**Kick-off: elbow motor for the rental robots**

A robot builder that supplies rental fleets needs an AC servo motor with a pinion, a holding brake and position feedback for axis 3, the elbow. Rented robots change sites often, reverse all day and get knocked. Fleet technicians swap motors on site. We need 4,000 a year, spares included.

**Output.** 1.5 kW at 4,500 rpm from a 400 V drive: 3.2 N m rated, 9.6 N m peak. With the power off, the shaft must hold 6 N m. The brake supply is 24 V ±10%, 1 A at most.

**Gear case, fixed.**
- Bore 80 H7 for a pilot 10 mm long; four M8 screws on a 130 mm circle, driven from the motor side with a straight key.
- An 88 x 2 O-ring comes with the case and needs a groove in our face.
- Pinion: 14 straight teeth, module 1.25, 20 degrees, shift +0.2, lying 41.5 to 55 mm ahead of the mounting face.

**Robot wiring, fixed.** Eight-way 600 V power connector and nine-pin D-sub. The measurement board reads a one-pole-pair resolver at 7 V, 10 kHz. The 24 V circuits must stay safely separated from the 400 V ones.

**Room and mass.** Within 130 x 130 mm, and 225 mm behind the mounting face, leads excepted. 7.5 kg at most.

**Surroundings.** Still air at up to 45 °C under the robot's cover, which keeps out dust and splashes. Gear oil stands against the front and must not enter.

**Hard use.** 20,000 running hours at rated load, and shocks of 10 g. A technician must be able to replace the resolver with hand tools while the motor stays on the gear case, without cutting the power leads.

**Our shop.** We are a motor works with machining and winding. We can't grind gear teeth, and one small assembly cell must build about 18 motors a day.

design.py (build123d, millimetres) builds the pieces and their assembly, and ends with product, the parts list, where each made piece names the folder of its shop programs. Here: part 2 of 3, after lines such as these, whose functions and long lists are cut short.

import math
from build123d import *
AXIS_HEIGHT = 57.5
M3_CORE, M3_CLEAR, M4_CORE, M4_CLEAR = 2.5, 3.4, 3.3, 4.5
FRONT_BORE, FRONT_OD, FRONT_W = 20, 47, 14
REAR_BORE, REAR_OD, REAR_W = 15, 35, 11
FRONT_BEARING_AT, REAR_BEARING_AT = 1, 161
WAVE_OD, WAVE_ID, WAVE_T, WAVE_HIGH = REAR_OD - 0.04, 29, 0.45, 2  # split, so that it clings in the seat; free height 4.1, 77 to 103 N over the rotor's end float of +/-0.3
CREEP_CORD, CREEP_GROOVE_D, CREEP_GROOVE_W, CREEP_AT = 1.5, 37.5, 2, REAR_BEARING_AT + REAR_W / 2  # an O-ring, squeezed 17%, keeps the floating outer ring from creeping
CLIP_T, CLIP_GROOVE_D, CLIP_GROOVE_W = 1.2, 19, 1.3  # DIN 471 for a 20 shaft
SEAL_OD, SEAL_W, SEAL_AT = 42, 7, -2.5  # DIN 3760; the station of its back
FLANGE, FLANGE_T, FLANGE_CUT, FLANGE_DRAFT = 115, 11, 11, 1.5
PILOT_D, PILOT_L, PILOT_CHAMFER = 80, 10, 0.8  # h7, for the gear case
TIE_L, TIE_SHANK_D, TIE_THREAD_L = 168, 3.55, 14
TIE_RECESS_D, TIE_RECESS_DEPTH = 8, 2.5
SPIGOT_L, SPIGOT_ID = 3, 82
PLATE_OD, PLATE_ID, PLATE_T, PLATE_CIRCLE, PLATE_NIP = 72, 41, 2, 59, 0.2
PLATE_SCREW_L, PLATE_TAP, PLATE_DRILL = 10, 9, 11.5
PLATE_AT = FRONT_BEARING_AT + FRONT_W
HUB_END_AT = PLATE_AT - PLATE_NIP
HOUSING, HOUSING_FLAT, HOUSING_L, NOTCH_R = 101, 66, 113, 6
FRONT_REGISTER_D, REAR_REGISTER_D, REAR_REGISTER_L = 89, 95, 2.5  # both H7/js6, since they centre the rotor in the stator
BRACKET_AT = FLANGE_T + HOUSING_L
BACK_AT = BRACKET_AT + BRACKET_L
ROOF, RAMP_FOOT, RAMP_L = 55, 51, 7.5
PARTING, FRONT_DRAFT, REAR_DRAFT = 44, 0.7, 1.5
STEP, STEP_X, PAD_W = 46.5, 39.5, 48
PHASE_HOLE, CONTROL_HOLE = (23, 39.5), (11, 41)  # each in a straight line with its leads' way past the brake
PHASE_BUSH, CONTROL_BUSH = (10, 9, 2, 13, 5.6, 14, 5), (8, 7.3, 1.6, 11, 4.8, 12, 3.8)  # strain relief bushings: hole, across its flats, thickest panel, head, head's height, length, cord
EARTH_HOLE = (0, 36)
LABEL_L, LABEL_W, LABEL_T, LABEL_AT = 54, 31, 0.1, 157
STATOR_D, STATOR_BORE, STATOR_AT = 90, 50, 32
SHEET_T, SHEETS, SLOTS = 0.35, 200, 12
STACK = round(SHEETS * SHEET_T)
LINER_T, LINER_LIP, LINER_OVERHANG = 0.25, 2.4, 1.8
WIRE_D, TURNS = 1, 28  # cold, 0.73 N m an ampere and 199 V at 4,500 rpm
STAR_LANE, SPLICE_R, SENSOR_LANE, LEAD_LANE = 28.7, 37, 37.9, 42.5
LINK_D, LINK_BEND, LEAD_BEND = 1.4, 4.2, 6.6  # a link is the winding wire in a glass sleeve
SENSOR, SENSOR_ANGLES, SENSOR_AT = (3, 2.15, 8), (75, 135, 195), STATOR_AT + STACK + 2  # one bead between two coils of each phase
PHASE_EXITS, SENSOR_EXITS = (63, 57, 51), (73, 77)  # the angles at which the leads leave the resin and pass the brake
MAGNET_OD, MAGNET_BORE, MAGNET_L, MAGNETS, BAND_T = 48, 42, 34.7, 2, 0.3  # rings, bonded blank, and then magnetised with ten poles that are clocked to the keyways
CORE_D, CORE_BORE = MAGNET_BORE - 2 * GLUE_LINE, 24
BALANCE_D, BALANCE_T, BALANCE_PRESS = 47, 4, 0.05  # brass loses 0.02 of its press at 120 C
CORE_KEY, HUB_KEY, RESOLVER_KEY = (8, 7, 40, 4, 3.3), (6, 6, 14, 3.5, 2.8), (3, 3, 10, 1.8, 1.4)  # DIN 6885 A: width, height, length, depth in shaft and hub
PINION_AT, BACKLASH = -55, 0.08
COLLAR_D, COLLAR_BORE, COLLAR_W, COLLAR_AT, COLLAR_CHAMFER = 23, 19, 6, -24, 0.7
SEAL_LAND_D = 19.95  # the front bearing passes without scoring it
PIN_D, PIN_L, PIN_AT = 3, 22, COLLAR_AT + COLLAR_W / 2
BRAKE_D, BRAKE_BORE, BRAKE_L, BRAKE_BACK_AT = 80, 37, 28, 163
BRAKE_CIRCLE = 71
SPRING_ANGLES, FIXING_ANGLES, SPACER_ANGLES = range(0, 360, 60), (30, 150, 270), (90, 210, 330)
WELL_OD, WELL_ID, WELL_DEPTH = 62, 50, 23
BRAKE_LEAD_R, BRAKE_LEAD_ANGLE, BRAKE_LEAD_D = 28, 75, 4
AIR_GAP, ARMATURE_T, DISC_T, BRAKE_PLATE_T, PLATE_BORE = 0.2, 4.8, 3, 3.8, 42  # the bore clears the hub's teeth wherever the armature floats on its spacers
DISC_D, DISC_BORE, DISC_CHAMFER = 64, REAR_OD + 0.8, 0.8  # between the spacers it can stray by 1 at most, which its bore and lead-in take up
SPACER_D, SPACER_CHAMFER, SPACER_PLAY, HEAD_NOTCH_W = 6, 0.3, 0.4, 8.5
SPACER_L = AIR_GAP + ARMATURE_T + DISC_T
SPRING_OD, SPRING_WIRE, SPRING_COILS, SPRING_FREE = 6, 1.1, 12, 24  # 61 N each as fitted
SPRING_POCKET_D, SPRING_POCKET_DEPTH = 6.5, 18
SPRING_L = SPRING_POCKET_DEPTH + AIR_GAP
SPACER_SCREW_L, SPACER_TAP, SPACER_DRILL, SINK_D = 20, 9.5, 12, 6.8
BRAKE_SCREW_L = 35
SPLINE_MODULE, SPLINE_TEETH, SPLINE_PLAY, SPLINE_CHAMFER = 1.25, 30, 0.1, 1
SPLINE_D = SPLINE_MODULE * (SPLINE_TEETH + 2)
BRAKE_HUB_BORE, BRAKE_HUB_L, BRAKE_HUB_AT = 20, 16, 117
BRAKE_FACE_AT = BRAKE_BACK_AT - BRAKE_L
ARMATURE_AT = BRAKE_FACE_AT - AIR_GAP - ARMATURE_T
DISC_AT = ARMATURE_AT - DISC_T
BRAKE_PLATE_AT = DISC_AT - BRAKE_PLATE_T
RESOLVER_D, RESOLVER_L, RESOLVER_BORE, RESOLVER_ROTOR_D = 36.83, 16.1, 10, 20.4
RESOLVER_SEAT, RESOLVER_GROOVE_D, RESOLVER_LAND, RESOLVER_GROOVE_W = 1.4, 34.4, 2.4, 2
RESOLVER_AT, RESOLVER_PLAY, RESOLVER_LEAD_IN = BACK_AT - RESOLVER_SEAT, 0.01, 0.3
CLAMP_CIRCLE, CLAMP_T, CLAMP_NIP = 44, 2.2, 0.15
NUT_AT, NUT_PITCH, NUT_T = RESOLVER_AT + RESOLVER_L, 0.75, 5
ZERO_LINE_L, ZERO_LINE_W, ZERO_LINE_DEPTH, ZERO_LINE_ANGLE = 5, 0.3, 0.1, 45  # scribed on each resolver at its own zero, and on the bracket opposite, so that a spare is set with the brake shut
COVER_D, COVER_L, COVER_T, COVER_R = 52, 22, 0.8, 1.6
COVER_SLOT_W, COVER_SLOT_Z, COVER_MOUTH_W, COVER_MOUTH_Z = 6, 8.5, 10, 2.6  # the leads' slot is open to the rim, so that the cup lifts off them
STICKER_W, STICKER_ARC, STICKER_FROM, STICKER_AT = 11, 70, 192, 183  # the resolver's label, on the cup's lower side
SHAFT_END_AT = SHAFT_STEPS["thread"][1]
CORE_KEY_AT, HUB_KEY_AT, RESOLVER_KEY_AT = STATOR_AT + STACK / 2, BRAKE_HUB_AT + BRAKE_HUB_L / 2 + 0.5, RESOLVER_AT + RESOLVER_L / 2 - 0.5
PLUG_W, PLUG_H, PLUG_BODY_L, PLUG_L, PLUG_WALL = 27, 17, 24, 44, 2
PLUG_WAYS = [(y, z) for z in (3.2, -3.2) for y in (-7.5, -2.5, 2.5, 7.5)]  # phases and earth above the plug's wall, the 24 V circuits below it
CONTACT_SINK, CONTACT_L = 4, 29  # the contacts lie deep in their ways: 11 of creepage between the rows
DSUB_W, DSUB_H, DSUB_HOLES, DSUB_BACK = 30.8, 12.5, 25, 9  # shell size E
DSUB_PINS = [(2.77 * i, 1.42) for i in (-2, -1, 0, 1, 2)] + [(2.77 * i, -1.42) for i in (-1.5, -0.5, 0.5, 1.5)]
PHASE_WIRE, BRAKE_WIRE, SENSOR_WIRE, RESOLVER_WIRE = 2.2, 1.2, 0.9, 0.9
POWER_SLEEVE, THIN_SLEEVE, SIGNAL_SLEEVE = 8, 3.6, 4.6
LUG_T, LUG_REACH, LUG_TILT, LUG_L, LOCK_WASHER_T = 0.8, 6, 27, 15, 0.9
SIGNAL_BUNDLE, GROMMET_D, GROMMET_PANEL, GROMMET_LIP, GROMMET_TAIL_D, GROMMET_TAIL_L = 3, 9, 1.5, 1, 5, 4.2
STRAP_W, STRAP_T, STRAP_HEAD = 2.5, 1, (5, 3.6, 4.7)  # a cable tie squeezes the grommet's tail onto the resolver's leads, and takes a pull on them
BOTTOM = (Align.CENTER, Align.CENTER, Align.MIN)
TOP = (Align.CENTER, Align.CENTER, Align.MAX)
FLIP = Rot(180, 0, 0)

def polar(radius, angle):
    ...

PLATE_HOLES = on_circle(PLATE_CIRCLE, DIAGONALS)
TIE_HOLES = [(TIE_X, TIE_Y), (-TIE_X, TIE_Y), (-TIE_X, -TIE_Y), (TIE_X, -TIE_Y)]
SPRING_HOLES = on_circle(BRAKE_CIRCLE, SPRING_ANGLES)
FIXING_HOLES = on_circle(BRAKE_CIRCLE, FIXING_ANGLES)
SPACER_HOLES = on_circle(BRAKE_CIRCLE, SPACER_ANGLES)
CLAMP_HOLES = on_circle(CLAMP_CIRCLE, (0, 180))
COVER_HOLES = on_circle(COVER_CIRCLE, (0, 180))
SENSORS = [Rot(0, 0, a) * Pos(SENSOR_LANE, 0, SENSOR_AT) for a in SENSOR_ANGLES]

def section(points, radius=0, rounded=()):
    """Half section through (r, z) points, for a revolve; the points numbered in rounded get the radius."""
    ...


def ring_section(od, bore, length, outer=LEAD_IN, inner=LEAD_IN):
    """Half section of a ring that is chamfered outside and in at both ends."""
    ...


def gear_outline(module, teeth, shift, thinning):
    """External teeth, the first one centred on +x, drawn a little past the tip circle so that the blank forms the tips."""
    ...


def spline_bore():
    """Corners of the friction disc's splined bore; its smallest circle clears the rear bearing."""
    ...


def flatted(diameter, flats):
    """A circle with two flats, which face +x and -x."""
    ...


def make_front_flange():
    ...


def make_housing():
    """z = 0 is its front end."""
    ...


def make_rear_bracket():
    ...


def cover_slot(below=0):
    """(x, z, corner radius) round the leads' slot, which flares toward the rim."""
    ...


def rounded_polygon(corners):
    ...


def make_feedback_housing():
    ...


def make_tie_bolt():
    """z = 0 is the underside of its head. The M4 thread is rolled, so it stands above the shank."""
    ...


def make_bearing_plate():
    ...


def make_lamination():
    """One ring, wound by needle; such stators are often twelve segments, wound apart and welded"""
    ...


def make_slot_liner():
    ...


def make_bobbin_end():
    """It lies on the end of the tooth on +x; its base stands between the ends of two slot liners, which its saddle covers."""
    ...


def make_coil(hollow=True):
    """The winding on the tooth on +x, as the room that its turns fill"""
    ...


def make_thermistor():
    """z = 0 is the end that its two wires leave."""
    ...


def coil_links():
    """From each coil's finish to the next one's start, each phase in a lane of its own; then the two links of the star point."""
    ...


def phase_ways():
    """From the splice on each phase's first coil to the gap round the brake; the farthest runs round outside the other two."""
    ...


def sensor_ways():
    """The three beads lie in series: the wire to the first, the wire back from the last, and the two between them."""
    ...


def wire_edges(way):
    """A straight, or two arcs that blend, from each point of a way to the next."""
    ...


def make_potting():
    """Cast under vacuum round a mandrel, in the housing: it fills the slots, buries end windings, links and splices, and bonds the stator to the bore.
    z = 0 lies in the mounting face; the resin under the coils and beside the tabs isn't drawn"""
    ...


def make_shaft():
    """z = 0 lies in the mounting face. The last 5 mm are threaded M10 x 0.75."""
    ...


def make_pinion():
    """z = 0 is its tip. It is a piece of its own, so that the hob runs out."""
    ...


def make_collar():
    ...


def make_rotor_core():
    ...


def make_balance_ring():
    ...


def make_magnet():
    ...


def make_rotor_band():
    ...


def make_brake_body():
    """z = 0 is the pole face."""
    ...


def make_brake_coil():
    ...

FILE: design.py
def brake_disc_outline(notches):
    """A ring of the brake's size with notches (angle, width) that open to the rim."""
    with BuildSketch() as outline:
        Circle(BRAKE_D / 2)
        for angle, width in notches:
            with PolarLocations(BRAKE_CIRCLE / 2 + 5, 1, angle):
                SlotCenterToCenter(10, width, mode=Mode.SUBTRACT)
        fillet(outline.vertices().filter_by(lambda v: abs(math.hypot(v.X, v.Y) - BRAKE_D / 2) < 0.01 and abs(v.Y) > 0.01), 1)
        Circle(PLATE_BORE / 2, mode=Mode.SUBTRACT)
    return outline.sketch


def make_armature():
    notches = [(a, HEAD_NOTCH_W) for a in FIXING_ANGLES] + [(a, SPACER_D + SPACER_PLAY) for a in SPACER_ANGLES]
    with BuildPart() as armature:
        extrude(brake_disc_outline(notches), amount=ARMATURE_T)
    return armature.part


def make_brake_plate():
    with BuildPart() as plate:
        extrude(brake_disc_outline([(a, HEAD_NOTCH_W) for a in FIXING_ANGLES]), amount=BRAKE_PLATE_T)
        with Locations(*[Pos(x, y) * Rot(180, 0, 0) for x, y in SPACER_HOLES]):
            CounterSinkHole(M3_CLEAR / 2, SINK_D / 2, counter_sink_angle=90)
    return plate.part


def disc_outline():
    with BuildSketch() as outline:
        Circle(DISC_D / 2)
        Polygon(*spline_bore(), align=None, mode=Mode.SUBTRACT)
    return outline.sketch


def make_friction_disc():
    bore, c = DISC_BORE / 2 - 0.1, DISC_CHAMFER + 0.1
    with BuildPart() as disc:
        extrude(disc_outline(), amount=DISC_T)
        revolve(section([(0, 0), (bore + c, 0), (bore, c), (bore, DISC_T - c), (bore + c, DISC_T), (0, DISC_T)]), Axis.Z, mode=Mode.SUBTRACT)  # lead-ins
    return disc.part


def make_brake_hub():
    with BuildPart() as hub:
        revolve(ring_section(SPLINE_D, BRAKE_HUB_BORE, BRAKE_HUB_L, SPLINE_CHAMFER), Axis.Z)
        extrude(gear_outline(SPLINE_MODULE, SPLINE_TEETH, 0, SPLINE_PLAY), amount=BRAKE_HUB_L, dir=(0, 0, 1), mode=Mode.INTERSECT)
        Box(BRAKE_HUB_BORE / 2 + HUB_KEY[4], HUB_KEY[0], BRAKE_HUB_L, align=(Align.MIN, Align.CENTER, Align.MIN), mode=Mode.SUBTRACT)
    return hub.part


def make_brake_spacer():
    with BuildPart() as spacer:
        Cylinder(SPACER_D / 2, SPACER_L, align=BOTTOM)
        chamfer(spacer.edges().filter_by(GeomType.CIRCLE), SPACER_CHAMFER)
        Hole(M3_CLEAR / 2)
    return spacer.part


def make_brake_spring():
    with BuildPart() as spring:
        Cylinder(SPRING_OD / 2, SPRING_L, align=BOTTOM)
        Hole(SPRING_OD / 2 - SPRING_WIRE)
    return spring.part


# ---------------------------------------------------------------- bought parts


def make_inner_ring(bore, od, width):
    with BuildPart() as ring:
        Cylinder(bore / 2 + 0.16 * (od - bore), width, align=BOTTOM)
        Hole(bore / 2)
    return ring.part


def make_outer_ring(bore, od, width):
    """The outer ring, with balls and shields as one solid"""
    inner, land, R = bore / 2 + 0.16 * (od - bore) + 0.1, od / 2 - 0.13 * (od - bore), od / 2
    with BuildPart() as ring:
        revolve(section([(inner, 0.3), (land, 0.3), (land, 0), (R, 0), (R, width), (land, width), (land, width - 0.3), (inner, width - 0.3)]), Axis.Z)
    return ring.part


def make_shaft_seal():
    """z = 0 is its back; the open side with the garter spring faces the oil."""
    r, h, w = SEAL_LAND_D / 2, (SEAL_OD - SEAL_LAND_D) / 2, SEAL_W
    case = [(0.95, 0), (1, 0.1), (1, 0.9), (0.95, 1), (0.8, 1), (0.77, 0.95), (0.77, 0.28)]
    lips = [(0.3, 0.28), (0.25, 0.42), (0.3, 0.56), (0.3, 0.76), (0.36, 0.8), (0.36, 0.88), (0.3, 0.95), (0.23, 0.95), (0, 0.72), (0.205, 0.28), (0.21, 0.18), (0, 0.1), (0, 0.04), (0.22, 0)]
    with BuildPart() as seal:
        revolve(section([(r + a * h, b * w) for a, b in case] + [(r + a * w, b * w) for a, b in lips]), Axis.Z)
        with Locations((0, 0, 0.66 * w)):
            Torus(r + 0.34 * w, 0.07 * w)
    return seal.part


def make_circlip():
    inner, lug, back, gap, hole = CLIP_GROOVE_D / 2, 4, 2.6, 3.6, 2
    across = gap / 2 + lug / 2
    with BuildPart() as ring:
        with BuildSketch() as flat:
            with Locations((0, 0.2 * back)):
                Circle(inner + 0.8 * back)
            with Locations((-across, -0.6 * inner), (across, -0.6 * inner)):
                Rectangle(lug, inner + lug, align=(Align.CENTER, Align.MAX))
            Circle(inner + lug, mode=Mode.INTERSECT)
            Circle(inner, mode=Mode.SUBTRACT)
            Rectangle(gap, inner + 2 * lug, align=(Align.CENTER, Align.MAX), mode=Mode.SUBTRACT)
            fillet(flat.vertices(), 0.15 * back)
            down = math.sqrt((inner + lug - hole) ** 2 - across**2)
            with Locations((-across, -down), (across, -down)):
                Circle(hole / 2, mode=Mode.SUBTRACT)
        extrude(amount=CLIP_T)
    return ring.part


def make_wave_washer():
    wave = (WAVE_HIGH - WAVE_T) / 2
    rim = lambda d: Edge.make_spline([(*polar(d / 2, a), wave + wave * math.cos(math.radians(3 * a))) for a in range(0, 360, 10)], periodic=True)
    with BuildPart() as washer:
        extrude(Face.make_surface_from_curves(rim(WAVE_ID), rim(WAVE_OD)), amount=WAVE_T, dir=(0, 0, 1))
    return washer.part


def make_creep_ring():
    with BuildPart() as ring:
        Torus((REAR_OD + CREEP_CORD) / 2, CREEP_CORD / 2)
    return ring.part


def make_key(width, height, length, *_):
    with BuildPart() as key:
        with BuildSketch():
            SlotOverall(length, width)
        extrude(amount=height)
        chamfer(key.edges().group_by(Axis.Z)[0] + key.edges().group_by(Axis.Z)[-1], 0.3)
    return key.part


def make_spring_pin():
    with BuildPart() as pin:
        Cylinder(PIN_D / 2, PIN_L)
        chamfer(pin.edges().filter_by(GeomType.CIRCLE), 0.3)
        Hole(PIN_D / 2 - 0.6)
        Box(0.36, PIN_D, PIN_L, align=(Align.CENTER, Align.MIN, Align.CENTER), mode=Mode.SUBTRACT)
    return pin.part


def make_cap_screw(length):
    """ISO 4762 M4."""
    with BuildPart() as screw:
        revolve(section([(0, -length), (1.55, -length), (2, 0.48 - length), (2, 0), (3.5, 0), (3.5, 3.6), (3.15, 4), (0, 4)]), Axis.Z)
        with BuildSketch(Plane.XY.offset(4)):
            RegularPolygon(1.5, 6, major_radius=False)
        extrude(amount=-2.2, mode=Mode.SUBTRACT)
    return screw.part


def make_countersunk_screw():
    """ISO 10642 M3."""
    with BuildPart() as screw:
        revolve(section([(0, -SPACER_SCREW_L), (1.2, -SPACER_SCREW_L), (1.5, 0.3 - SPACER_SCREW_L), (1.5, -1.86), (3.36, 0), (0, 0)]), Axis.Z)
        with BuildSketch():
            RegularPolygon(1, 6, major_radius=False)
        extrude(amount=-1.3, mode=Mode.SUBTRACT)
    return screw.part


def make_pan_screw(d, length, head, height):
    """ISO 7045."""
    with BuildPart() as screw:
        revolve(section([(0, -length), (0.38 * d, -length), (d / 2, 0.12 * d - length), (d / 2, 0), (head / 2, 0), (head / 2, height), (0, height)], 0.55 * height, (5,)), Axis.Z)
        with BuildSketch(Plane.XY.offset(height)):
            Rectangle(d, d / 5)
            Rectangle(d / 5, d)
        extrude(amount=-0.55 * height, mode=Mode.SUBTRACT)
    return screw.part


def make_resolver_nut():
    """ISO 4035 M10 x 0.75."""
    with BuildPart() as nut:
        with BuildSketch():
            RegularPolygon(8, 6, major_radius=False)
        extrude(amount=NUT_T)
        revolve(section([(RESOLVER_BORE / 2, 0), (8, 0), (9.25, 1), (9.25, NUT_T - 1), (8, NUT_T), (RESOLVER_BORE / 2, NUT_T)]), Axis.Z, mode=Mode.INTERSECT)
    return nut.part


def make_resolver_stator():
    with BuildPart() as stator:
        Cylinder(RESOLVER_D / 2, RESOLVER_L, align=BOTTOM)
        Hole(RESOLVER_ROTOR_D / 2 + 0.3)
        for start in (RESOLVER_LAND, RESOLVER_L - RESOLVER_LAND - RESOLVER_GROOVE_W):
            with BuildSketch(Plane.XY.offset(start)):
                Circle(RESOLVER_D)
                Circle(RESOLVER_GROOVE_D / 2, mode=Mode.SUBTRACT)
            extrude(amount=RESOLVER_GROOVE_W, mode=Mode.SUBTRACT)
        with Locations(Rot(0, 0, ZERO_LINE_ANGLE) * Pos(RESOLVER_D / 2, 0, RESOLVER_SEAT)):  # zero line, from the bracket's face rearward
            Box(2 * ZERO_LINE_DEPTH, ZERO_LINE_W, ZERO_LINE_L, align=BOTTOM, mode=Mode.SUBTRACT)
    return stator.part


def make_resolver_rotor():
    with BuildPart() as rotor:
        Cylinder(RESOLVER_ROTOR_D / 2, RESOLVER_L, align=BOTTOM)
        Hole(RESOLVER_BORE / 2)
        Box(RESOLVER_BORE / 2 + RESOLVER_KEY[4], RESOLVER_KEY[0], RESOLVER_L, align=(Align.MIN, Align.CENTER, Align.MIN), mode=Mode.SUBTRACT)
    return rotor.part


def make_resolver_clamp():
    """Its lip reaches into the resolver's groove and bears before its foot does; the flat looks outward, to +x."""
    foot, lip, step = (CLAMP_CIRCLE - RESOLVER_D) / 2 - 0.2, (CLAMP_CIRCLE - RESOLVER_GROOVE_D) / 2 - 0.2, RESOLVER_LAND - RESOLVER_SEAT
    with BuildPart() as clamp:
        revolve(section([(1.6, CLAMP_NIP), (foot, CLAMP_NIP), (foot, step), (lip, step), (lip, CLAMP_T), (1.6, CLAMP_T)]), Axis.Z)
        split(bisect_by=Plane.YZ.offset(2.7), keep=Keep.BOTTOM)
    return clamp.part


def make_grommet():
    """z = 0 is the wall's outer face; its web fills the slot, which runs toward -y."""
    with BuildPart() as grommet:
        extrude(Pos(0, -COVER_SLOT_Z) * rounded_polygon(cover_slot()), amount=GROMMET_PANEL, dir=(0, 0, -1))
        for face, way in ((0, BOTTOM), (-GROMMET_PANEL, TOP)):
            with Locations((0, 0, face)):
                Cylinder(GROMMET_D / 2, GROMMET_LIP, align=way)
        rims = grommet.edges().group_by(Axis.Z)
        fillet(rims[0] + rims[-1], 0.4 * GROMMET_LIP)
        with Locations((0, 0, -GROMMET_PANEL - GROMMET_LIP)):
            Cylinder(GROMMET_TAIL_D / 2, GROMMET_TAIL_L, align=TOP)
        Hole(SIGNAL_BUNDLE / 2)
    return grommet.part


def make_bushing(hole, flats, panel, head, height, length, cord):
    """z = 0 is the wall's outer face. Its two halves are closed round the leads, and snap in from outside."""
    tail, neck = length - height, panel + 0.1
    with BuildPart() as bushing:
        revolve(section([(0, 0), (hole / 2 - 0.1, 0), (hole / 2 - 0.1, -neck), (hole / 2 + 0.5, -neck), (hole / 2 - 0.9, -tail), (0, -tail)]), Axis.Z)
        Box(flats - 0.2, 2 * hole, 2 * length, mode=Mode.INTERSECT)
        extrude(flatted(head, flats + 2.4), amount=height)
        fillet(bushing.faces().sort_by(Axis.Z)[-1].edges(), 0.8)
        Hole(cord / 2)
        Box(0.3, 2 * hole, tail, align=TOP, mode=Mode.SUBTRACT)
        Box(0.3, head, height, align=(Align.CENTER, Align.MAX, Align.MIN), mode=Mode.SUBTRACT)
    return bushing.part


def make_cable_tie(bundle):
    """Drawn tight round a bundle along z, with its head toward +x and +y."""
    r = bundle / 2
    with BuildPart() as tie:
        with BuildSketch():
            Circle(r + STRAP_T)
            Rectangle(r + STRAP_T, r + STRAP_T, align=Align.MIN)
            Circle(r, mode=Mode.SUBTRACT)
            Rectangle(r, r, align=Align.MIN, mode=Mode.SUBTRACT)
        extrude(amount=STRAP_W / 2, both=True)
        with BuildSketch():
            with Locations((r + STRAP_T / 2, r + STRAP_HEAD[1] / 2)):
                RectangleRounded(*STRAP_HEAD[:2], 0.3)
        extrude(amount=STRAP_HEAD[2] / 2, both=True)
        with Locations((r + STRAP_T / 2, r + STRAP_HEAD[1] / 2)):  # the slot, with the tail cut flush in it
            Box(2 * STRAP_T, STRAP_HEAD[1], STRAP_W + 0.6, mode=Mode.SUBTRACT)
            Box(STRAP_T, STRAP_HEAD[1], STRAP_W)
    return tie.part


def make_lock_washer():
    """DIN 127 B for M4, pressed flat."""
    with BuildPart() as washer:
        Cylinder(3.8, LOCK_WASHER_T, align=BOTTOM)
        Hole(2.3)
        with Locations(Location((3.8, 0, LOCK_WASHER_T / 2), (30, 0, 0))):
            Box(3.8, 0.3, 4 * LOCK_WASHER_T, mode=Mode.SUBTRACT)
    return washer.part


LUG_BARREL = Plane(origin=(0, LUG_REACH, LUG_T / 2), x_dir=(1, 0, 0), z_dir=(0, *polar(1, 90 - LUG_TILT)))


def make_earth_lug():
    with BuildPart() as lug:
        with BuildSketch():
            Circle(4)
            Rectangle(3, LUG_REACH + 0.5, align=(Align.CENTER, Align.MIN))
            Circle(2.15, mode=Mode.SUBTRACT)
        extrude(amount=LUG_T)
        with BuildSketch(LUG_BARREL):
            Rectangle(3, LUG_T)
        extrude(amount=4.5)
        with BuildSketch(LUG_BARREL.offset(4)):
            Circle(1.6)
        extrude(amount=5)
    return lug.part


def make_earth_sleeve():
    with BuildPart() as sleeve:
        with BuildSketch(LUG_BARREL.offset(5)):
            Circle(2)
            Circle(1.6, mode=Mode.SUBTRACT)
        extrude(amount=LUG_L - 5)
    return sleeve.part


def make_power_plug():
    """It mates toward +x; the wires enter at x = 0."""
    rear = (Align.MIN, Align.CENTER, Align.CENTER)
    core_w, plate_z = PLUG_W - 3 * PLUG_WALL, (PLUG_H - PLUG_WALL) / 2
    with BuildPart() as plug:
        with Locations((0, 0, plate_z), (0, 0, -plate_z)):
            Box(PLUG_BODY_L, PLUG_W, PLUG_WALL, align=rear)
            Box(PLUG_L - 5, PLUG_W - 2 * PLUG_WALL, PLUG_WALL, align=rear)
        with Locations((0, 0, 0), (0, 0, -plate_z)):  # the wall between the rows and the floor lead the mate in
            Box(PLUG_L, PLUG_W - 2 * PLUG_WALL, PLUG_WALL, align=rear)
        fillet(plug.edges().filter_by(Axis.Z), 0.8)
        Box(PLUG_BODY_L + 3, core_w, PLUG_H - PLUG_WALL, align=rear)
        with Locations((0, PLUG_W / 2 - PLUG_WALL - 0.5, 0), (0, PLUG_WALL + 0.5 - PLUG_W / 2, 0)):  # side cheeks round the wires
            Box(PLUG_WALL, PLUG_WALL, PLUG_H - PLUG_WALL, align=rear)
        with BuildSketch() as latch:
            Polygon((13, core_w / 2 - 1), (26, core_w / 2 - 1), (26, core_w / 2 + 1.5), (20, core_w / 2 + 2.5), (20, core_w / 2 + 4), (13, core_w / 2 + 4), align=None)
            mirror(about=Plane.XZ)
        extrude(amount=3.5, both=True)
        with BuildSketch(Plane.YZ):
            with Locations(*PLUG_WAYS):
                Circle(1.6)
        extrude(amount=PLUG_BODY_L + 3, mode=Mode.SUBTRACT)
    return plug.part


def make_power_contact():
    with BuildPart() as contact:
        revolve(section([(0, 0), (1.6, 0), (1.6, 18), (1.05, 19), (1.05, CONTACT_L - 1), (0.5, CONTACT_L), (0, CONTACT_L)]), Axis.Z)
    return contact.part


def d_shape(width, height):
    with BuildSketch() as shape:
        Trapezoid(width + 1, height, 80, rotation=180)
        fillet(shape.vertices(), 0.3 * height)
    return shape.sketch


def make_signal_shell():
    """Nine-pin D-sub; it mates toward +z, and z = 0 is the back of its flange."""
    with BuildPart() as shell:
        with BuildSketch():
            RectangleRounded(DSUB_W, DSUB_H, 1)
            with GridLocations(DSUB_HOLES, 0, 2, 1):
                Circle(1.55, mode=Mode.SUBTRACT)
        extrude(amount=0.8)
        extrude(d_shape(17.9, 9.3), amount=6.7)
        extrude(d_shape(19.3, 10.7), amount=-4)
        extrude(d_shape(16.9, 8.3), amount=DSUB_BACK, both=True, mode=Mode.SUBTRACT)
    return shell.part


def make_signal_insert():
    with BuildPart() as insert:
        extrude(d_shape(16.9, 8.3), amount=-DSUB_BACK)
        with Locations(*DSUB_PINS):
            Hole(0.5)
    return insert.part


def make_signal_pin():
    with BuildPart() as pin:
        Cylinder(0.5, DSUB_BACK + 5.5, align=BOTTOM)
    return pin.part


def make_rating_label():
    with BuildPart() as label:
        with BuildSketch():
            RectangleRounded(LABEL_W, LABEL_L, 2.5)
        extrude(amount=LABEL_T)
    return label.part


def make_resolver_label():
    with BuildPart() as label:
        with BuildSketch(Plane.XZ):
            with Locations((COVER_D / 2, 0)):
                Rectangle(LABEL_T, STICKER_W, align=Align.MIN)
        revolve(axis=Axis.Z, revolution_arc=STICKER_ARC)
    return label.part


def make_flag_label():
    """It is folded round the power sleeve, which runs along z."""
    r, half, reach, skew = POWER_SLEEVE / 2 + 0.5, 9, 20, 12
    with BuildPart() as label:
        with BuildSketch():
            Circle(r + 0.2)
            Circle(r, mode=Mode.SUBTRACT)
        extrude(amount=half, both=True)
        with BuildSketch(Plane.XZ.offset(r - 0.05)):
            Polygon((0, -half), (3, -half), (reach, skew - half), (reach, skew + half), (3, half), (0, half), align=None)
        extrude(amount=0.3)
    return label.part


# ---------------------------------------------------------------- places and leads

MOTOR = Location(Plane(origin=(0, 0, AXIS_HEIGHT), x_dir=(0, 1, 0), z_dir=(1, 0, 0)))
KEY_ANGLE = 60  # where the keyways and the cross pin stand
POWER_PLUG = Pos(304, 24, 73.5) * Rot(0, 0, 33) * Rot(0, 6, 0) * Rot(-14, 0, 0)
SIGNAL_PLUG = Pos(265, -3, 44) * Rot(0, 0, -6) * Rot(0, 126, 0) * Rot(0, 0, 119)
FLAG = Pos(264, 22, 79.6) * Rot(0, 106, 0) * Rot(0, 0, -50)
EARTH = MOTOR * Pos(*EARTH_HOLE, BACK_AT)
COVER_GROMMET = MOTOR * Location(Plane(origin=(0, COVER_D / 2, BACK_AT + COVER_SLOT_Z), x_dir=(-1, 0, 0), z_dir=(0, 1, 0)))
SIGNAL_TIE_DEPTH = GROMMET_PANEL + GROMMET_LIP + STRAP_HEAD[2] / 2

POWER_RUN = [(185, PHASE_HOLE[0], AXIS_HEIGHT + PHASE_HOLE[1]), (212, 25, 96.3), (238, 23, 89), (264, 22, 79.6), (290, 21.5, 74.5)]
THIN_RUN = [(188, CONTROL_HOLE[0], AXIS_HEIGHT + CONTROL_HOLE[1]), (209, 14.5, 99), (228, 13, 89.5), (251, 17, 77.5), (275, 18, 71.5), (293, 14, 73.5)]
EARTH_RUN = [(207, 8, 102), (224, 16, 89), (242, 25, 81), (268, 29, 73.5), (290, 27, 76)]
SIGNAL_RUN = [(220, 0, 95.4), (233, -3, 85), (244, -5, 72), (252, -5, 60)]


def station(at, place=(0, 0), turn=0):
    return MOTOR * Rot(0, 0, turn) * Pos(*place, at)


def spot(place, *point):
    """A point of a placed piece, in the product's frame."""
    return (place * Pos(*point)).position


def heading(place, *way):
    return spot(place, *way) - place.position


def inside(radius, angle, at):
    return spot(MOTOR, *polar(radius, angle), at)


def cable(d, finish, points):
    """A cable through points; one given as (point, direction) keeps that direction, the others follow their neighbours."""
    fixed = [p if len(p) == 2 else (p, None) for p in (q if isinstance(q, tuple) else tuple(q) for q in points)]
    spots = [Vector(p) for p, _ in fixed]
    through = []
    for i, (here, (_, way)) in enumerate(zip(spots, fixed)):
        legs = [(b - a).normalized() for a, b in zip(spots[max(i - 1, 0):i + 1], spots[max(i - 1, 0) + 1:i + 2])]
        way = Vector(way) if way is not None else sum(legs, Vector())
        through.append(["frame", [round(v, 2) for v in here], [round(v, 3) for v in way.normalized()]])
    return {"d": d, "finish": finish, "through": through}


REARWARD, FORWARD = (1, 0, 0), (-1, 0, 0)


def through_back(hole, size, across, up):
    """A wire's way through its bushing in the rear wall."""
    *_, height, length, _ = size
    return [(spot(MOTOR, hole[0] + across, hole[1] + up, at), REARWARD) for at in (BACK_AT + height - length, BACK_AT + height)]


def along(run, across=0, up=0, rearward=0):
    """A wire's way inside a sleeve, which it leaves straight."""
    *points, last = [Vector(p) + Vector(rearward, across, up) for p in run]
    return [*points, (last, last - points[-1])]


def into_power_plug(way):
    return [(spot(POWER_PLUG, depth, *PLUG_WAYS[way]), heading(POWER_PLUG, 1, 0, 0)) for depth in (0, CONTACT_SINK)]


def in_resin(way):
    edges = wire_edges(way)
    return [(spot(MOTOR, *(edge @ t)), heading(MOTOR, *(edge % t))) for edge, t in [(edges[0], 0), *[(edge, 1) for edge in edges]]]


def past_brake(angle):
    return (inside(LEAD_LANE, angle, BRAKE_FACE_AT + BRAKE_L / 2), REARWARD)


def phase_lead(phase, finish, place, way):
    start = [*in_resin(phase_ways()[phase]), past_brake(PHASE_EXITS[phase])]
    return cable(PHASE_WIRE, finish, [*start, *through_back(PHASE_HOLE, PHASE_BUSH, *place), *along(POWER_RUN[1:], *place), *into_power_plug(way)])


def control_lead(d, finish, start, place, way):
    return cable(d, finish, [*start, *through_back(CONTROL_HOLE, CONTROL_BUSH, *place), *along(THIN_RUN, *place), *into_power_plug(way)])


def thermistor_lead(end, place, way):
    return control_lead(SENSOR_WIRE, "yellow plastic", [*in_resin(sensor_ways()[end]), past_brake(SENSOR_EXITS[end])], place, way)


def brake_lead(side, place, way):
    start = [(inside(BRAKE_LEAD_R, BRAKE_LEAD_ANGLE + 1.6 * side, at), REARWARD) for at in (BRAKE_FACE_AT + WELL_DEPTH, BRAKE_BACK_AT - 0.5)]
    return control_lead(BRAKE_WIRE, "#d8324e plastic", start, place, way)


def resolver_lead(number, finish, pin):
    u, v = polar(1.05, 60 * number)
    out = heading(COVER_GROMMET, 0, 0, 1)
    points = [(spot(COVER_GROMMET, u, v, (RESOLVER_D - COVER_D) / 2), out), (spot(COVER_GROMMET, u, v, 0), out), (spot(COVER_GROMMET, u, v, GROMMET_LIP), out + Vector(0.3, 0, 0)), Vector(202 - u / 2, 4 + v, 92.5 + u), Vector(210, 2 + v, 96.3 + u)]
    end = (spot(SIGNAL_PLUG, *DSUB_PINS[pin], -DSUB_BACK), heading(SIGNAL_PLUG, 0, 0, 1))
    return cable(RESOLVER_WIRE, finish, [*points, *along(SIGNAL_RUN, v, 0.7 * u, 0.6 * u), end])


def copies(name, count):
    return [f"{name}-{i + 1}" for i in range(count)]


def put(names, way, travel):
    return {"put": names, "from": list(way), "travel": travel}


def fit(diameter, z, size, position=0.04, ra=1.6):
    """A round feature, named by a point on its +x side; a negative diameter takes the side away from a keyway."""
    return {"at": [diameter / 2, 0, z], "size": size, "position": position, "ra": ra}


def level(x, z, place):
    """A plane face, named by a point on it, and how far it may lie off its place."""
    return {"at": [x, 0, z], "place": place}


if __name__ == "__main__":
    lamination, liner, bobbin, coil, magnet = make_lamination(), make_slot_liner(), make_bobbin_end(), make_coil(), make_magnet()
    balance_ring, spacer, spring, clamp = make_balance_ring(), make_brake_spacer(), make_brake_spring(), make_resolver_clamp()
    tie_bolt, plate_screw, brake_screw = make_tie_bolt(), make_cap_screw(PLATE_SCREW_L), make_cap_screw(BRAKE_SCREW_L)
    spacer_screw, small_screw = make_countersunk_screw(), make_pan_screw(3, 8, 5.6, 2.4)
    contact, signal_pin, thermistor = make_power_contact(), make_signal_pin(), make_thermistor()
    teeth = [360 / SLOTS * i for i in range(SLOTS)]
    magnets_at = STATOR_AT + (STACK - MAGNETS * MAGNET_L) / 2
    keyed = lambda at, place=(0, 0): station(at, place, KEY_ANGLE)
    roof_height = ROOF - (BRACKET_AT + PARTING - LABEL_AT) * math.tan(math.radians(FRONT_DRAFT))

    assembly = Compound(children=[
        station(0) * make_front_flange(),  # Front flange-1
        station(FLANGE_T) * make_housing(),  # Housing-1
        station(BRACKET_AT) * make_rear_bracket(),  # Rear bracket-1
        station(BACK_AT) * make_feedback_housing(),  # Feedback housing-1
        *[station(BRACKET_AT + STEP, p) * tie_bolt for p in TIE_HOLES],  # Tie bolt
        station(SEAL_AT) * FLIP * make_shaft_seal(),  # Shaft seal-1
        station(FRONT_BEARING_AT) * make_outer_ring(FRONT_BORE, FRONT_OD, FRONT_W),  # Front bearing outer ring-1
        station(FRONT_BEARING_AT) * make_inner_ring(FRONT_BORE, FRONT_OD, FRONT_W),  # Front bearing inner ring-1
        station(PLATE_AT) * make_bearing_plate(),  # Bearing plate-1
        *[station(PLATE_AT + PLATE_T, p) * plate_screw for p in PLATE_HOLES],  # Bearing plate screw, thread lock
        station(REAR_BEARING_AT) * make_outer_ring(REAR_BORE, REAR_OD, REAR_W),  # Rear bearing outer ring-1
        station(REAR_BEARING_AT) * make_inner_ring(REAR_BORE, REAR_OD, REAR_W),  # Rear bearing inner ring-1
        station(REAR_BEARING_AT + REAR_W) * make_wave_washer(),  # Wave washer-1
        station(CREEP_AT) * make_creep_ring(),  # Bearing seat O-ring-1
        *[station(STATOR_AT + SHEET_T * i) * lamination for i in range(SHEETS)],  # Stator lamination

        *[station(STATOR_AT - LINER_OVERHANG, turn=a + 180 / SLOTS) * liner for a in teeth],  # Slot liner
        *[station(STATOR_AT, turn=a) * FLIP * bobbin for a in teeth],  # Bobbin end
        *[station(STATOR_AT + STACK, turn=a) * bobbin for a in teeth],  # Bobbin end
        *[station(STATOR_AT, turn=a) * coil for a in teeth],  # Stator winding
        *[MOTOR * place * thermistor for place in SENSORS],  # Thermistor
        station(0) * make_potting(),  # Stator potting-1
        keyed(0) * make_shaft(),  # Shaft-1
        keyed(PINION_AT) * make_pinion(),  # Pinion-1
        keyed(COLLAR_AT) * make_collar(),  # Collar-1
        keyed(PIN_AT) * Rot(0, 90, 0) * make_spring_pin(),  # Spring pin-1
        keyed(FRONT_BEARING_AT - CLIP_T) * make_circlip(),  # Circlip-1
        keyed(CORE_KEY_AT, (CORE_BORE / 2 - CORE_KEY[3], 0)) * Rot(0, 90, 0) * make_key(*CORE_KEY),  # Core key-1
        keyed(STATOR_AT) * make_rotor_core(),  # Rotor core-1
        *[keyed(at) * balance_ring for at in (STATOR_AT - BALANCE_T, STATOR_AT + STACK)],  # Balance ring
        *[keyed(magnets_at + MAGNET_L * i) * magnet for i in range(MAGNETS)],  # Magnet
        keyed(magnets_at) * make_rotor_band(),  # Rotor band-1
        keyed(HUB_KEY_AT, (BRAKE_HUB_BORE / 2 - HUB_KEY[3], 0)) * Rot(0, 90, 0) * make_key(*HUB_KEY),  # Hub key-1
        keyed(BRAKE_HUB_AT) * make_brake_hub(),  # Brake hub-1
        keyed(DISC_AT) * make_friction_disc(),  # Friction disc-1
        station(BRAKE_FACE_AT) * make_brake_body(),  # Brake body-1
        station(BRAKE_FACE_AT + 0.5) * make_brake_coil(),  # Brake coil-1
        *[station(BRAKE_FACE_AT - AIR_GAP, p) * spring for p in SPRING_HOLES],  # Brake spring
        *[station(DISC_AT, p) * spacer for p in SPACER_HOLES],  # Brake spacer
        station(ARMATURE_AT) * make_armature(),  # Brake armature-1
        station(BRAKE_PLATE_AT) * make_brake_plate(),  # Brake plate-1
        *[station(BRAKE_PLATE_AT + (SINK_D - 6.72) / 2, p) * FLIP * spacer_screw for p in SPACER_HOLES],  # Brake plate screw, thread lock
        *[station(BRAKE_FACE_AT, p) * FLIP * brake_screw for p in FIXING_HOLES],  # Brake screw, thread lock
        station(RESOLVER_AT) * make_resolver_stator(),  # Resolver stator-1
        keyed(RESOLVER_AT) * make_resolver_rotor(),  # Resolver rotor-1
        keyed(RESOLVER_KEY_AT, (RESOLVER_BORE / 2 - RESOLVER_KEY[3], 0)) * Rot(0, 90, 0) * make_key(*RESOLVER_KEY),  # Resolver key-1
        keyed(NUT_AT) * make_resolver_nut(),  # Resolver nut, thread lock-1
        *[station(BACK_AT, (CLAMP_CIRCLE / 2, 0), a) * clamp for a in (0, 180)],  # Resolver clamp
        *[station(BACK_AT + CLAMP_T, p) * small_screw for p in CLAMP_HOLES],  # Pan screw, thread lock
        *[station(BACK_AT + COVER_T, p) * small_screw for p in COVER_HOLES],  # Pan screw, thread lock
        station(BACK_AT, PHASE_HOLE) * make_bushing(*PHASE_BUSH),  # Phase lead strain relief-1
        station(BACK_AT, CONTROL_HOLE) * make_bushing(*CONTROL_BUSH),  # Control lead strain relief-1
        COVER_GROMMET * make_grommet(),  # Signal grommet-1
        COVER_GROMMET * Pos(0, 0, -SIGNAL_TIE_DEPTH) * Rot(0, 0, 90) * make_cable_tie(GROMMET_TAIL_D),  # Signal lead tie-1
        EARTH * make_earth_lug(),  # Earth terminal-1
        EARTH * make_earth_sleeve(),  # Earth terminal sleeve-1
        EARTH * Pos(0, 0, LUG_T) * make_lock_washer(),  # Earth lock washer-1
        EARTH * Pos(0, 0, LUG_T + LOCK_WASHER_T) * make_pan_screw(4, 8, 8, 3.1),  # Earth screw-1
        POWER_PLUG * make_power_plug(),  # Power plug-1
        *[POWER_PLUG * Pos(CONTACT_SINK, y, z) * Rot(0, 90, 0) * contact for y, z in PLUG_WAYS],  # Power plug contact
        SIGNAL_PLUG * make_signal_shell(),  # Signal plug shell-1
        SIGNAL_PLUG * make_signal_insert(),  # Signal plug insert-1
        *[SIGNAL_PLUG * Pos(x, y, -DSUB_BACK) * signal_pin for x, y in DSUB_PINS],  # Signal plug pin
        Pos(LABEL_AT, 0, AXIS_HEIGHT + roof_height) * Rot(0, -FRONT_DRAFT, 0) * make_rating_label(),  # Rating label-1
        station(STICKER_AT, turn=STICKER_FROM) * make_resolver_label(),  # Resolver label-1
        FLAG * make_flag_label(),  # Flag label-1
    ])

    sheets, liners, bobbins, coils = copies("Stator lamination", SHEETS), copies("Slot liner", SLOTS), copies("Bobbin end", 2 * SLOTS), copies("Stator winding", SLOTS)
    magnets, springs, spacers = copies("Magnet", MAGNETS), copies("Brake spring", len(SPRING_HOLES)), copies("Brake spacer", len(SPACER_HOLES))
    thermistors, bushings = copies("Thermistor", len(SENSORS)), ["Phase lead strain relief-1", "Control lead strain relief-1"]
    pan_screws = copies("Pan screw, thread lock", len(CLAMP_HOLES + COVER_HOLES))
    power_plug = ["Power plug-1", *copies("Power plug contact", len(PLUG_WAYS))]
    signal_plug = ["Signal plug shell-1", "Signal plug insert-1", *copies("Signal plug pin", len(DSUB_PINS))]
    radial = lambda angle: [round(v, 4) for v in heading(MOTOR, *polar(1, angle), 0)]
    resolver = "built-in resolver size 15, one pole pair, 7 V 10 kHz, 36.83 x 16.1, bore 10 with keyway"
    mains_plug = "8-way latching power plug 600 V 19 A with crimp contacts"
    d_sub = "D-sub plug, 9 pins, with crimp contacts"
    lug = "crimp ring terminal M4, 0.5-1.5 mm2, angled, with shrink sleeve"
    bushing = lambda size, grams: {"bought": f"snap-in cord clamp, heat-stabilised nylon for 130 C, hole {size[0]} x {size[1]}, cord {size[-1]}", "material": "pa66", "finish": "black plastic", "grams": grams}
    # The k5 journals and the warm rotor take up all of a normal bearing's clearance, and no oil reaches the bearings
    bearing = lambda number, bore, od, width, kn: {"bought": f"deep groove ball bearing {number} 2Z C3, {bore} x {od} x {width}, {kn} kN, with polyurea grease for 150 C", "material": "bearing steel 100Cr6", "finish": "ground steel"}
    front_bearing, rear_bearing = bearing(6204, FRONT_BORE, FRONT_OD, FRONT_W, 13.5), bearing(6202, REAR_BORE, REAR_OD, REAR_W, 8.06)
    axis_point = [0, 0, AXIS_HEIGHT]

    product = {
        "name": "Robot AC servo motor with pinion, brake and resolver",
        "yearly": 4000,
        "part_of": "industrial robot, axis 3",
        "stands": False,
        "mounted": ["Front flange-1"],
        "pieces": {
            "Front flange": {"folder": "front_flange", "material": "aluminium A356", "finish": "aluminium",  # gravity cast, as its plate is too thick for a pressure die
                             "threads": [{"male": False, "d": 4, "pitch": 0.7, "from": [x, y, TIE_RECESS_DEPTH], "to": [x, y, FLANGE_T]} for x, y in TIE_HOLES]},
            "Housing": {"folder": "housing", "material": "aluminium 6063-T6", "finish": "anodised aluminium"},
            "Rear bracket": {"folder": "rear_bracket", "material": "aluminium A380", "finish": "cast aluminium"},
            "Feedback housing": {"folder": "feedback_housing", "material": "steel DC01", "finish": "zinc steel"},
            "Tie bolt": {"folder": "tie_bolt", "material": "bolt steel 23MnB4", "finish": "blackened steel", "threads": [{"male": True, "d": 4, "pitch": 0.7, "from": [0, 0, TIE_THREAD_L - TIE_L], "to": [0, 0, -TIE_L]}]},
            "Bearing plate": {"folder": "bearing_plate", "material": "spring steel", "finish": "blackened steel"},
            "Stator lamination": {"folder": "stator_lamination", "material": "electrical steel M270-35A", "finish": "steel"},
            "Slot liner": {"folder": "slot_liner", "material": "PET", "finish": "white plastic", "flexible": True},  # class F film, faced with aramid paper
            "Bobbin end": {"folder": "bobbin_end", "material": "PPS-GF40", "finish": "black plastic"},
            "Shaft": {"folder": "shaft", "material": "alloy steel 42CrMo4", "finish": "bright steel", "threads": [{"male": True, "d": RESOLVER_BORE, "pitch": NUT_PITCH, "from": [0, 0, NUT_AT], "to": [0, 0, SHAFT_END_AT]}]},  # the bar comes quenched and tempered
            "Pinion": {"folder": "pinion", "material": "case-hardening steel 16MnCr5", "finish": "dark steel"},
            "Collar": {"folder": "collar", "material": "steel C45", "finish": "bright steel"},
            "Rotor core": {"folder": "rotor_core", "material": "mild steel S235", "finish": "steel"},
            "Balance ring": {"folder": "balance_ring", "material": "brass C360", "finish": "brass"},
            "Brake body": {"folder": "brake_body", "material": "mild steel S235", "finish": "zinc steel"},
            "Brake armature": {"folder": "brake_armature", "material": "mild steel S235", "finish": "nickel"},
            "Brake plate": {"folder": "brake_plate", "material": "mild steel S235", "finish": "nickel"},
            "Friction disc": {"folder": "friction_disc", "material": "bakelite", "finish": "#3b342c plastic"},
            "Brake hub": {"folder": "brake_hub", "material": "steel C45", "finish": "steel"},
            "Brake spacer": {"folder": "brake_spacer", "material": "stainless steel 303", "finish": "stainless steel"},
            "Brake spring": {"folder": "brake_spring", "material": "spring steel", "finish": "spring steel"},
            "Stator winding": {"bought": f"enamelled copper wire {WIRE_D} mm, class H, {TURNS} turns", "material": "copper", "finish": "copper", "grams": 36},
            "Thermistor": {"bought": "PTC thermistor 140 C, DIN 44082, one of a set of three, with reinforced insulation for 4 kV", "material": "epoxy", "finish": "blue plastic", "grams": 0.2},
            "Stator potting": {"bought": "heat-conducting epoxy potting resin, class H", "material": "epoxy resin", "finish": "#3a2a20 plastic", "grams": 205},
            "Magnet": {"bought": f"radially oriented sintered neodymium ring magnet N38UH, {MAGNET_OD} x {MAGNET_BORE} x {MAGNET_L}, 10 poles", "material": "neodymium", "finish": "nickel", "grams": 110},
            "Rotor band": {"bought": "glass fibre banding tape with epoxy", "material": "glass fibre tape", "finish": "#c8b878 plastic", "grams": 6, "flexible": True},
            "Brake coil": {"bought": "potted brake coil 24 V 18 W, class F, for a 6.9 N m brake", "material": "copper", "finish": "copper", "grams": 131},
            "Resolver stator": {"bought": resolver, "material": "stainless steel", "finish": "stainless steel", "grams": 62},
            "Resolver rotor": {"bought": resolver, "material": "steel", "finish": "steel", "grams": 28},
            "Resolver clamp": {"bought": "synchro clamp for M3", "material": "stainless steel", "finish": "stainless steel", "grams": 0.6},
            "Resolver nut, thread lock": {"bought": "ISO4035 M10x0.75"},
            "Front bearing outer ring": {**front_bearing, "grams": 74},
            "Front bearing inner ring": {**front_bearing, "grams": 32},
            "Rear bearing outer ring": {**rear_bearing, "grams": 31},
            "Rear bearing inner ring": {**rear_bearing, "grams": 14},
            "Shaft seal": {"bought": "rotary shaft seal 20 x 42 x 7, type AS, FKM", "material": "rubber FKM", "finish": "#5a2e2a rubber", "grams": 16},
            "Wave washer": {"bought": "wave spring washer for bearing 6202, split, 35 x 29 x 0.45, 90 N at 2 mm", "material": "spring steel", "finish": "bright steel", "grams": 1.1, "flexible": True},
            "Bearing seat O-ring": {"bought": f"ORING {REAR_OD}x{CREEP_CORD}", "material": "rubber FKM"},
            "Circlip": {"bought": "shaft circlip DIN 471 20 x 1.2, groove 19 x 1.3", "material": "spring steel", "finish": "blackened spring steel", "grams": 1.3, "flexible": True},
            "Core key": {"bought": "parallel key DIN6885 A 8 x 7 x 40, steel C45", "material": "steel C45", "finish": "bright steel", "grams": 16.8},
            "Hub key": {"bought": "parallel key DIN6885 A 6 x 6 x 14, steel C45", "material": "steel C45", "finish": "bright steel", "grams": 3.6},
            "Resolver key": {"bought": "parallel key DIN6885 A 3 x 3 x 10, steel C45", "material": "steel C45", "finish": "bright steel", "grams": 0.66},
            "Spring pin": {"bought": "slotted spring pin ISO 8752 3 x 22, heavy duty, 6.32 kN", "material": "spring steel", "finish": "bright steel", "grams": 0.7, "flexible": True},
            "Bearing plate screw, thread lock": {"bought": f"ISO4762 M4x{PLATE_SCREW_L}"},
            "Brake screw, thread lock": {"bought": f"ISO4762 M4x{BRAKE_SCREW_L}"},
            "Brake plate screw, thread lock": {"bought": f"ISO10642 M3x{SPACER_SCREW_L}"},
            "Pan screw, thread lock": {"bought": "ISO7045 M3x8"},
            "Earth screw": {"bought": "ISO7045 M4x8"},
            "Phase lead strain relief": bushing(PHASE_BUSH, 0.95),
            "Control lead strain relief": bushing(CONTROL_BUSH, 0.54),
            "Signal grommet": {"bought": "slide-in rubber grommet with tail, for a 6 mm slot and a 3 mm cable, 1.5 mm panel", "material": "rubber EPDM", "finish": "black rubber", "grams": 0.3, "flexible": True},  # it bends to the 0.8 wall, whose curve fills its groove; drawn flat
            "Signal lead tie": {"bought": "cable tie 2.5 x 100, heat-stabilised nylon, 80 N", "material": "pa66", "finish": "natural white nylon", "grams": 0.2, "flexible": True},
            "Earth lock washer": {"bought": "spring lock washer M4, DIN 127 B, 4.1 x 7.6 x 0.9", "material": "zinc steel", "finish": "zinc steel", "grams": 0.2},
            "Earth terminal": {"bought": lug, "material": "copper, tinned", "finish": "tin", "grams": 0.7},
            "Earth terminal sleeve": {"bought": lug, "material": "polyolefin", "finish": "black plastic", "grams": 0.1},
            "Power plug": {"bought": mains_plug, "material": "PA6 V0", "finish": "#d9ac55 plastic", "grams": 10},
            "Power plug contact": {"bought": mains_plug, "material": "brass", "finish": "brass", "grams": 0.6},
            "Signal plug shell": {"bought": d_sub, "material": "steel", "finish": "nickel", "grams": 4},
            "Signal plug insert": {"bought": d_sub, "material": "PBT-GF30 V0", "finish": "black plastic", "grams": 2},
            "Signal plug pin": {"bought": d_sub, "material": "brass", "finish": "gold", "grams": 0.1},
            "Rating label": {"bought": "self-adhesive polyester label 54 x 31", "material": "PET", "finish": "white plastic", "grams": 0.2},
            "Resolver label": {"bought": "self-adhesive polyester label 32 x 11", "material": "PET", "finish": "#3a9ad9 plastic", "grams": 0.05},
            "Flag label": {"bought": "self-adhesive polyester cable tag 18 wide", "material": "PET", "finish": "white plastic", "grams": 0.2, "flexible": True},
        },
        "bodies": {
            "frame": ["Front flange-1"],
            "rotor": ["Shaft-1", "Pinion-1", "Collar-1", "Spring pin-1", "Circlip-1", "Core key-1", "Rotor core-1", *copies("Balance ring", 2), *magnets, "Rotor band-1", "Hub key-1", "Brake hub-1",
                      "Front bearing inner ring-1", "Rear bearing inner ring-1", "Resolver key-1", "Resolver rotor-1", "Resolver nut, thread lock-1",
                      "Friction disc-1"],  # the disc also floats along its spline when the brake is open
            "armature": ["Brake armature-1"],
        },
        "joins": [
            *[[sheet, "Housing-1", "press"] for sheet in sheets],  # shrunk in, with the housing at 150 C
            *[[a, b, "glue"] for a, b in zip(sheets, sheets[1:])],  # the strip comes coated with bonding varnish
            *[[name, sheets[0], "glue"] for name in liners + bobbins[:SLOTS]],  # by the potting
            *[[name, sheets[-1], "glue"] for name in bobbins[SLOTS:]],
            *[[name, end, "linked"] for name, end in zip(coils, bobbins)],
            *[[name, coils[angle * SLOTS // 360], "glue"] for name, angle in zip(thermistors, SENSOR_ANGLES)],
            *[["Stator potting-1", name, "glue"] for name in ("Housing-1", sheets[0], sheets[-1])],
            *[[name, "Rotor core-1", "glue"] for name in magnets],  # elastic, neutral-curing (addition) silicone adhesive, set at 150 C in a centring sleeve, so that the warm core never stretches the rings
            ["Rotor band-1", magnets[0], "glue"],  # it is bonded to all the magnets
            *[[name, "Shaft-1", "press"] for name in ("Pinion-1", "Rotor core-1", *copies("Balance ring", 2), "Brake hub-1")],
            *[[f"{end} bearing inner ring-1", "Shaft-1", "press"] for end in ("Front", "Rear")],  # the k5 journals are drawn at their nominal size
            *[["Spring pin-1", name, "press"] for name in ("Shaft-1", "Collar-1")],  # the pinion's fork straddles it
            ["Front bearing outer ring-1", "Front flange-1", "glue"],
            *[[name, "Rear bracket-1", "snap"] for name in bushings],
            ["Signal lead tie-1", "Signal grommet-1", "tie"],
            ["Shaft seal-1", "Front flange-1", "press"],
            *[[name, "Signal plug insert-1", "press"] for name in signal_plug[2:]],  # they click in behind tines
            ["Brake coil-1", "Brake body-1", "glue"],
            ["Rating label-1", "Rear bracket-1", "glue"],
            ["Resolver label-1", "Feedback housing-1", "glue"],
        ],
        "joints": [
            {"name": "brake", "type": "slide", "on": "frame", "moves": "armature", "at": [ARMATURE_AT, 0, AXIS_HEIGHT], "axis": [1, 0, 0], "range": [0, AIR_GAP]},
            {"name": "shaft", "type": "hinge", "on": "frame", "moves": "rotor", "at": axis_point, "axis": [1, 0, 0], "after": {"brake": AIR_GAP}},
        ],
        "stops": [
            {"joint": "brake", "at": 0, "between": ["Brake armature-1", "Friction disc-1"]},
            {"joint": "brake", "at": AIR_GAP, "between": ["Brake armature-1", "Brake body-1"]},
        ],
        "springs": [{"copy": name, "from": ["armature", list(spot(MOTOR, *p, BRAKE_FACE_AT - AIR_GAP))], "to": ["frame", list(spot(MOTOR, *p, BRAKE_FACE_AT + SPRING_POCKET_DEPTH))]} for name, p in zip(springs, SPRING_HOLES)],
        "drives": [{"joint": "shaft", "by": [coils[0], "Rotor core-1"], "rated": 3.2, "peak": 9.6, "speed": 4500 * 6, "brake": True}],
        # Supply rails, all from the robot's controller:
        #   motor: three phases from the axis drive, which limits the current; up to 400 V, 4.9 A rated and 15 A peak when hot; red, white and black 1.5 mm2 wires from the power plug to the star-connected windings
        #   brake: 24 V, 0.75 A from the fused brake output; two red wires from the power plug to the brake coil. The robot's stop circuit cuts this and the drive
        #   thermistors: 24 V sense loop, under 10 mA; two yellow wires from the power plug to three beads in series. The 24 V wires have a bushing, a sleeve and a row of the plug to themselves
        #   resolver: 7 V, 10 kHz, 50 mA from the measurement board; excitation, sine and cosine pairs from the D-sub
        #   protective earth: green wire from the power plug to its own screw on the rear bracket; the housing's ends and bore are left bare, and carry it on to stator and flange
        "cables": [
            phase_lead(0, "white plastic", (-1.15, 0.7), 0),
            phase_lead(1, "black plastic", (1.15, 0.7), 1),
            phase_lead(2, "#d8324e plastic", (0, -1.3), 2),
            thermistor_lead(0, (0.5, 0.65), 7),
            thermistor_lead(1, (-0.5, 0.65), 6),
            brake_lead(1, (-0.65, -0.45), 4),
            brake_lead(-1, (0.65, -0.45), 5),
            cable(PHASE_WIRE, "#8fb030 plastic", [*[(spot(EARTH * LUG_BARREL.location, 0, 0, z), heading(EARTH * LUG_BARREL.location, 0, 0, 1)) for z in (9, LUG_L)], *along(EARTH_RUN), *into_power_plug(3)]),
            *[resolver_lead(i, f"{colour} plastic", pin) for i, (colour, pin) in enumerate((("blue", 5), ("black", 6), ("orange", 2), ("yellow", 3), ("red", 4), ("white", 8)))],
            cable(POWER_SLEEVE, "#e2e0c8 plastic", along(POWER_RUN)),
            cable(THIN_SLEEVE, "#e2e0c8 plastic", [*through_back(CONTROL_HOLE, CONTROL_BUSH, 0, 0), *along(THIN_RUN)]),
            cable(SIGNAL_SLEEVE, "#d8d5c2 plastic", along(SIGNAL_RUN)),
            # Teeth 0, 3, 4, 7, 8 and 11 are wound one way round, the others the other way
            *[cable(LINK_D, "copper", in_resin(way)) for way in coil_links()],
            *[cable(SENSOR_WIRE, "yellow plastic", in_resin(way)) for way in sensor_ways()[2:]],
        ],
        "order": [
            {"put": ["Housing-1"]},
            {"group": "stator", "steps": [
                {"put": sheets[:1]},
                *[put([name], REARWARD, 5) for name in sheets[1:]],
                put(liners, REARWARD, STACK + 5),
                put(bobbins[:SLOTS], FORWARD, 15),
                put(bobbins[SLOTS:], REARWARD, 15),
                *[{"put": [name], "in_place": "wound"} for name in coils],
                put(thermistors, REARWARD, 20),
            ]},
            put(["@stator"], REARWARD, 110),
            {"put": ["Stator potting-1"], "in_place": "poured"},
            {"group": "rotor", "steps": [
                {"put": ["Shaft-1"]},
                put(["Balance ring-1"], REARWARD, 175),
                put(["Core key-1"], radial(KEY_ANGLE), 25),
                put(["Rotor core-1"], REARWARD, 175),
                *[put([name], REARWARD, 175) for name in magnets],
                put(["Balance ring-2"], REARWARD, 100),
                {"put": ["Rotor band-1"], "in_place": "wound"},
                put(["Hub key-1"], radial(KEY_ANGLE), 25),
                put(["Brake hub-1"], REARWARD, 85),
                put(["Rear bearing inner ring-1", "Rear bearing outer ring-1"], REARWARD, 45),
            ]},
            {"group": "front end", "steps": [
                {"put": ["Front flange-1"]},
                put(["Front bearing inner ring-1", "Front bearing outer ring-1"], REARWARD, 20),
                put(["Bearing plate-1"], REARWARD, 10),
                put(copies("Bearing plate screw, thread lock", len(PLATE_HOLES)), REARWARD, 15),
                put(["@rotor"], REARWARD, 70),
                put(["Circlip-1"], FORWARD, 50),
                put(["Shaft seal-1"], FORWARD, 45),
                put(["Collar-1"], FORWARD, 30),
                put(["Spring pin-1"], radial(KEY_ANGLE), 65),  # the loose collar is turned and slid until the pin's chamfer finds the shaft's hole
                put(["Pinion-1"], FORWARD, 40),
            ]},
            put(["@front end"], FORWARD, 195),
            {"group": "brake", "steps": [
                {"put": ["Brake body-1"]},
                put(["Brake coil-1"], FORWARD, 25),
                put(springs, FORWARD, 20),
                put(spacers, FORWARD, 10),
                put(["Brake armature-1"], FORWARD, 15),
                put(["Friction disc-1"], FORWARD, 10),  # a mandrel in the body's bore centres it until the springs clamp it
                put(["Brake plate-1"], FORWARD, 10),
                put(copies("Brake plate screw, thread lock", len(SPACER_HOLES)), FORWARD, 25),
            ]},
            {"group": "rear end", "steps": [
                {"put": ["Rear bracket-1"]},
                put(["Wave washer-1"], FORWARD, 55),
                put(["Bearing seat O-ring-1"], FORWARD, 45),
                put(["@brake"], FORWARD, 45),
                put(copies("Brake screw, thread lock", len(FIXING_HOLES)), FORWARD, 50),
            ]},
            # The leads, still without plug, slide straight through the open holes. The brake stays shut; the bearing is in its seat before the hub meets the disc, and the pinion is turned until the teeth drop in
            put(["@rear end"], REARWARD, 80),
            put(copies("Tie bolt", len(TIE_HOLES)), REARWARD, 200),
            put(bushings, REARWARD, 15),  # they are cut off and renewed to draw the bracket back along the leads
            {"put": ["Resolver key-1"], "path": [[4 * v for v in radial(KEY_ANGLE)], [25, 0, 0]]},
            put(["Resolver rotor-1", "Resolver stator-1"], REARWARD, 30),
            put(["Resolver nut, thread lock-1"], REARWARD, 10),
            put(["Resolver clamp-1"], radial(0), 40),
            put(["Resolver clamp-2"], radial(180), 40),
            put(pan_screws[:2], REARWARD, 30),  # with direct current in two phases holding the rotor, the resolver's stator is first turned the last few degrees to zero; the bracket is then scribed opposite its line
            {"put": ["Signal grommet-1"], "in_place": "threaded"},
            {"put": ["Signal lead tie-1"], "in_place": "tied"},
            put(["Feedback housing-1"], REARWARD, 30),
            put(pan_screws[2:], REARWARD, 35),
            put(["Earth terminal-1", "Earth terminal sleeve-1"], (0, 0, 1), 30),
            put(["Earth lock washer-1"], REARWARD, 35),
            put(["Earth screw-1"], REARWARD, 35),
            put(power_plug, REARWARD, 30),
            put(signal_plug, REARWARD, 30),
            put(["Rating label-1"], (0, 0, 1), 10),
            put(["Resolver label-1"], radial(STICKER_FROM + STICKER_ARC / 2), 50),
            put(["Flag label-1"], (0, 0, 1), 40),
        ],
        "show": [
            {"move": {"brake": AIR_GAP}, "seconds": 0.4},
            {"move": {"shaft": 1080}, "seconds": 2.8},
            {"move": {"shaft": 0}, "seconds": 2.4},
            {"move": {"brake": 0}, "seconds": 0.4},
        ],
        # From the front bearing's shoulder to the wave washer, the brake and the resolver, the lengths add up to +/-0.3 at worst
        "tolerances": {
            "Front flange": {"general": "ISO 2768-mK", "datums": [[FLANGE / 2 - 4, 0, 0], [PILOT_D / 2, 0, -PILOT_L / 2]], "features": [
                fit(PILOT_D, -PILOT_L / 2, "h7"), fit(FRONT_OD, FRONT_BEARING_AT + 2, "H6"), fit(SEAL_OD, SEAL_AT - SEAL_W / 2, "H8"),
                fit(FRONT_REGISTER_D, FLANGE_T + SPIGOT_L / 2, "js6"),
                level(FRONT_OD / 2 - 2, FRONT_BEARING_AT, 0.025), level(FRONT_OD / 2 + 2, HUB_END_AT, 0.025), level(HOUSING / 2, FLANGE_T, 0.025)]},
            "Housing": {"general": "ISO 2768-mK", "datums": [[HOUSING / 2 - 3, 0, 0], [FRONT_REGISTER_D / 2, 0, SPIGOT_L]], "features": [
                fit(FRONT_REGISTER_D, SPIGOT_L, "H7"), fit(STATOR_D, HOUSING_L / 2, "H7"), fit(REAR_REGISTER_D, HOUSING_L + REAR_REGISTER_L / 2, "js6"),
                level(HOUSING / 2 - 1.5, HOUSING_L, 0.05)]},
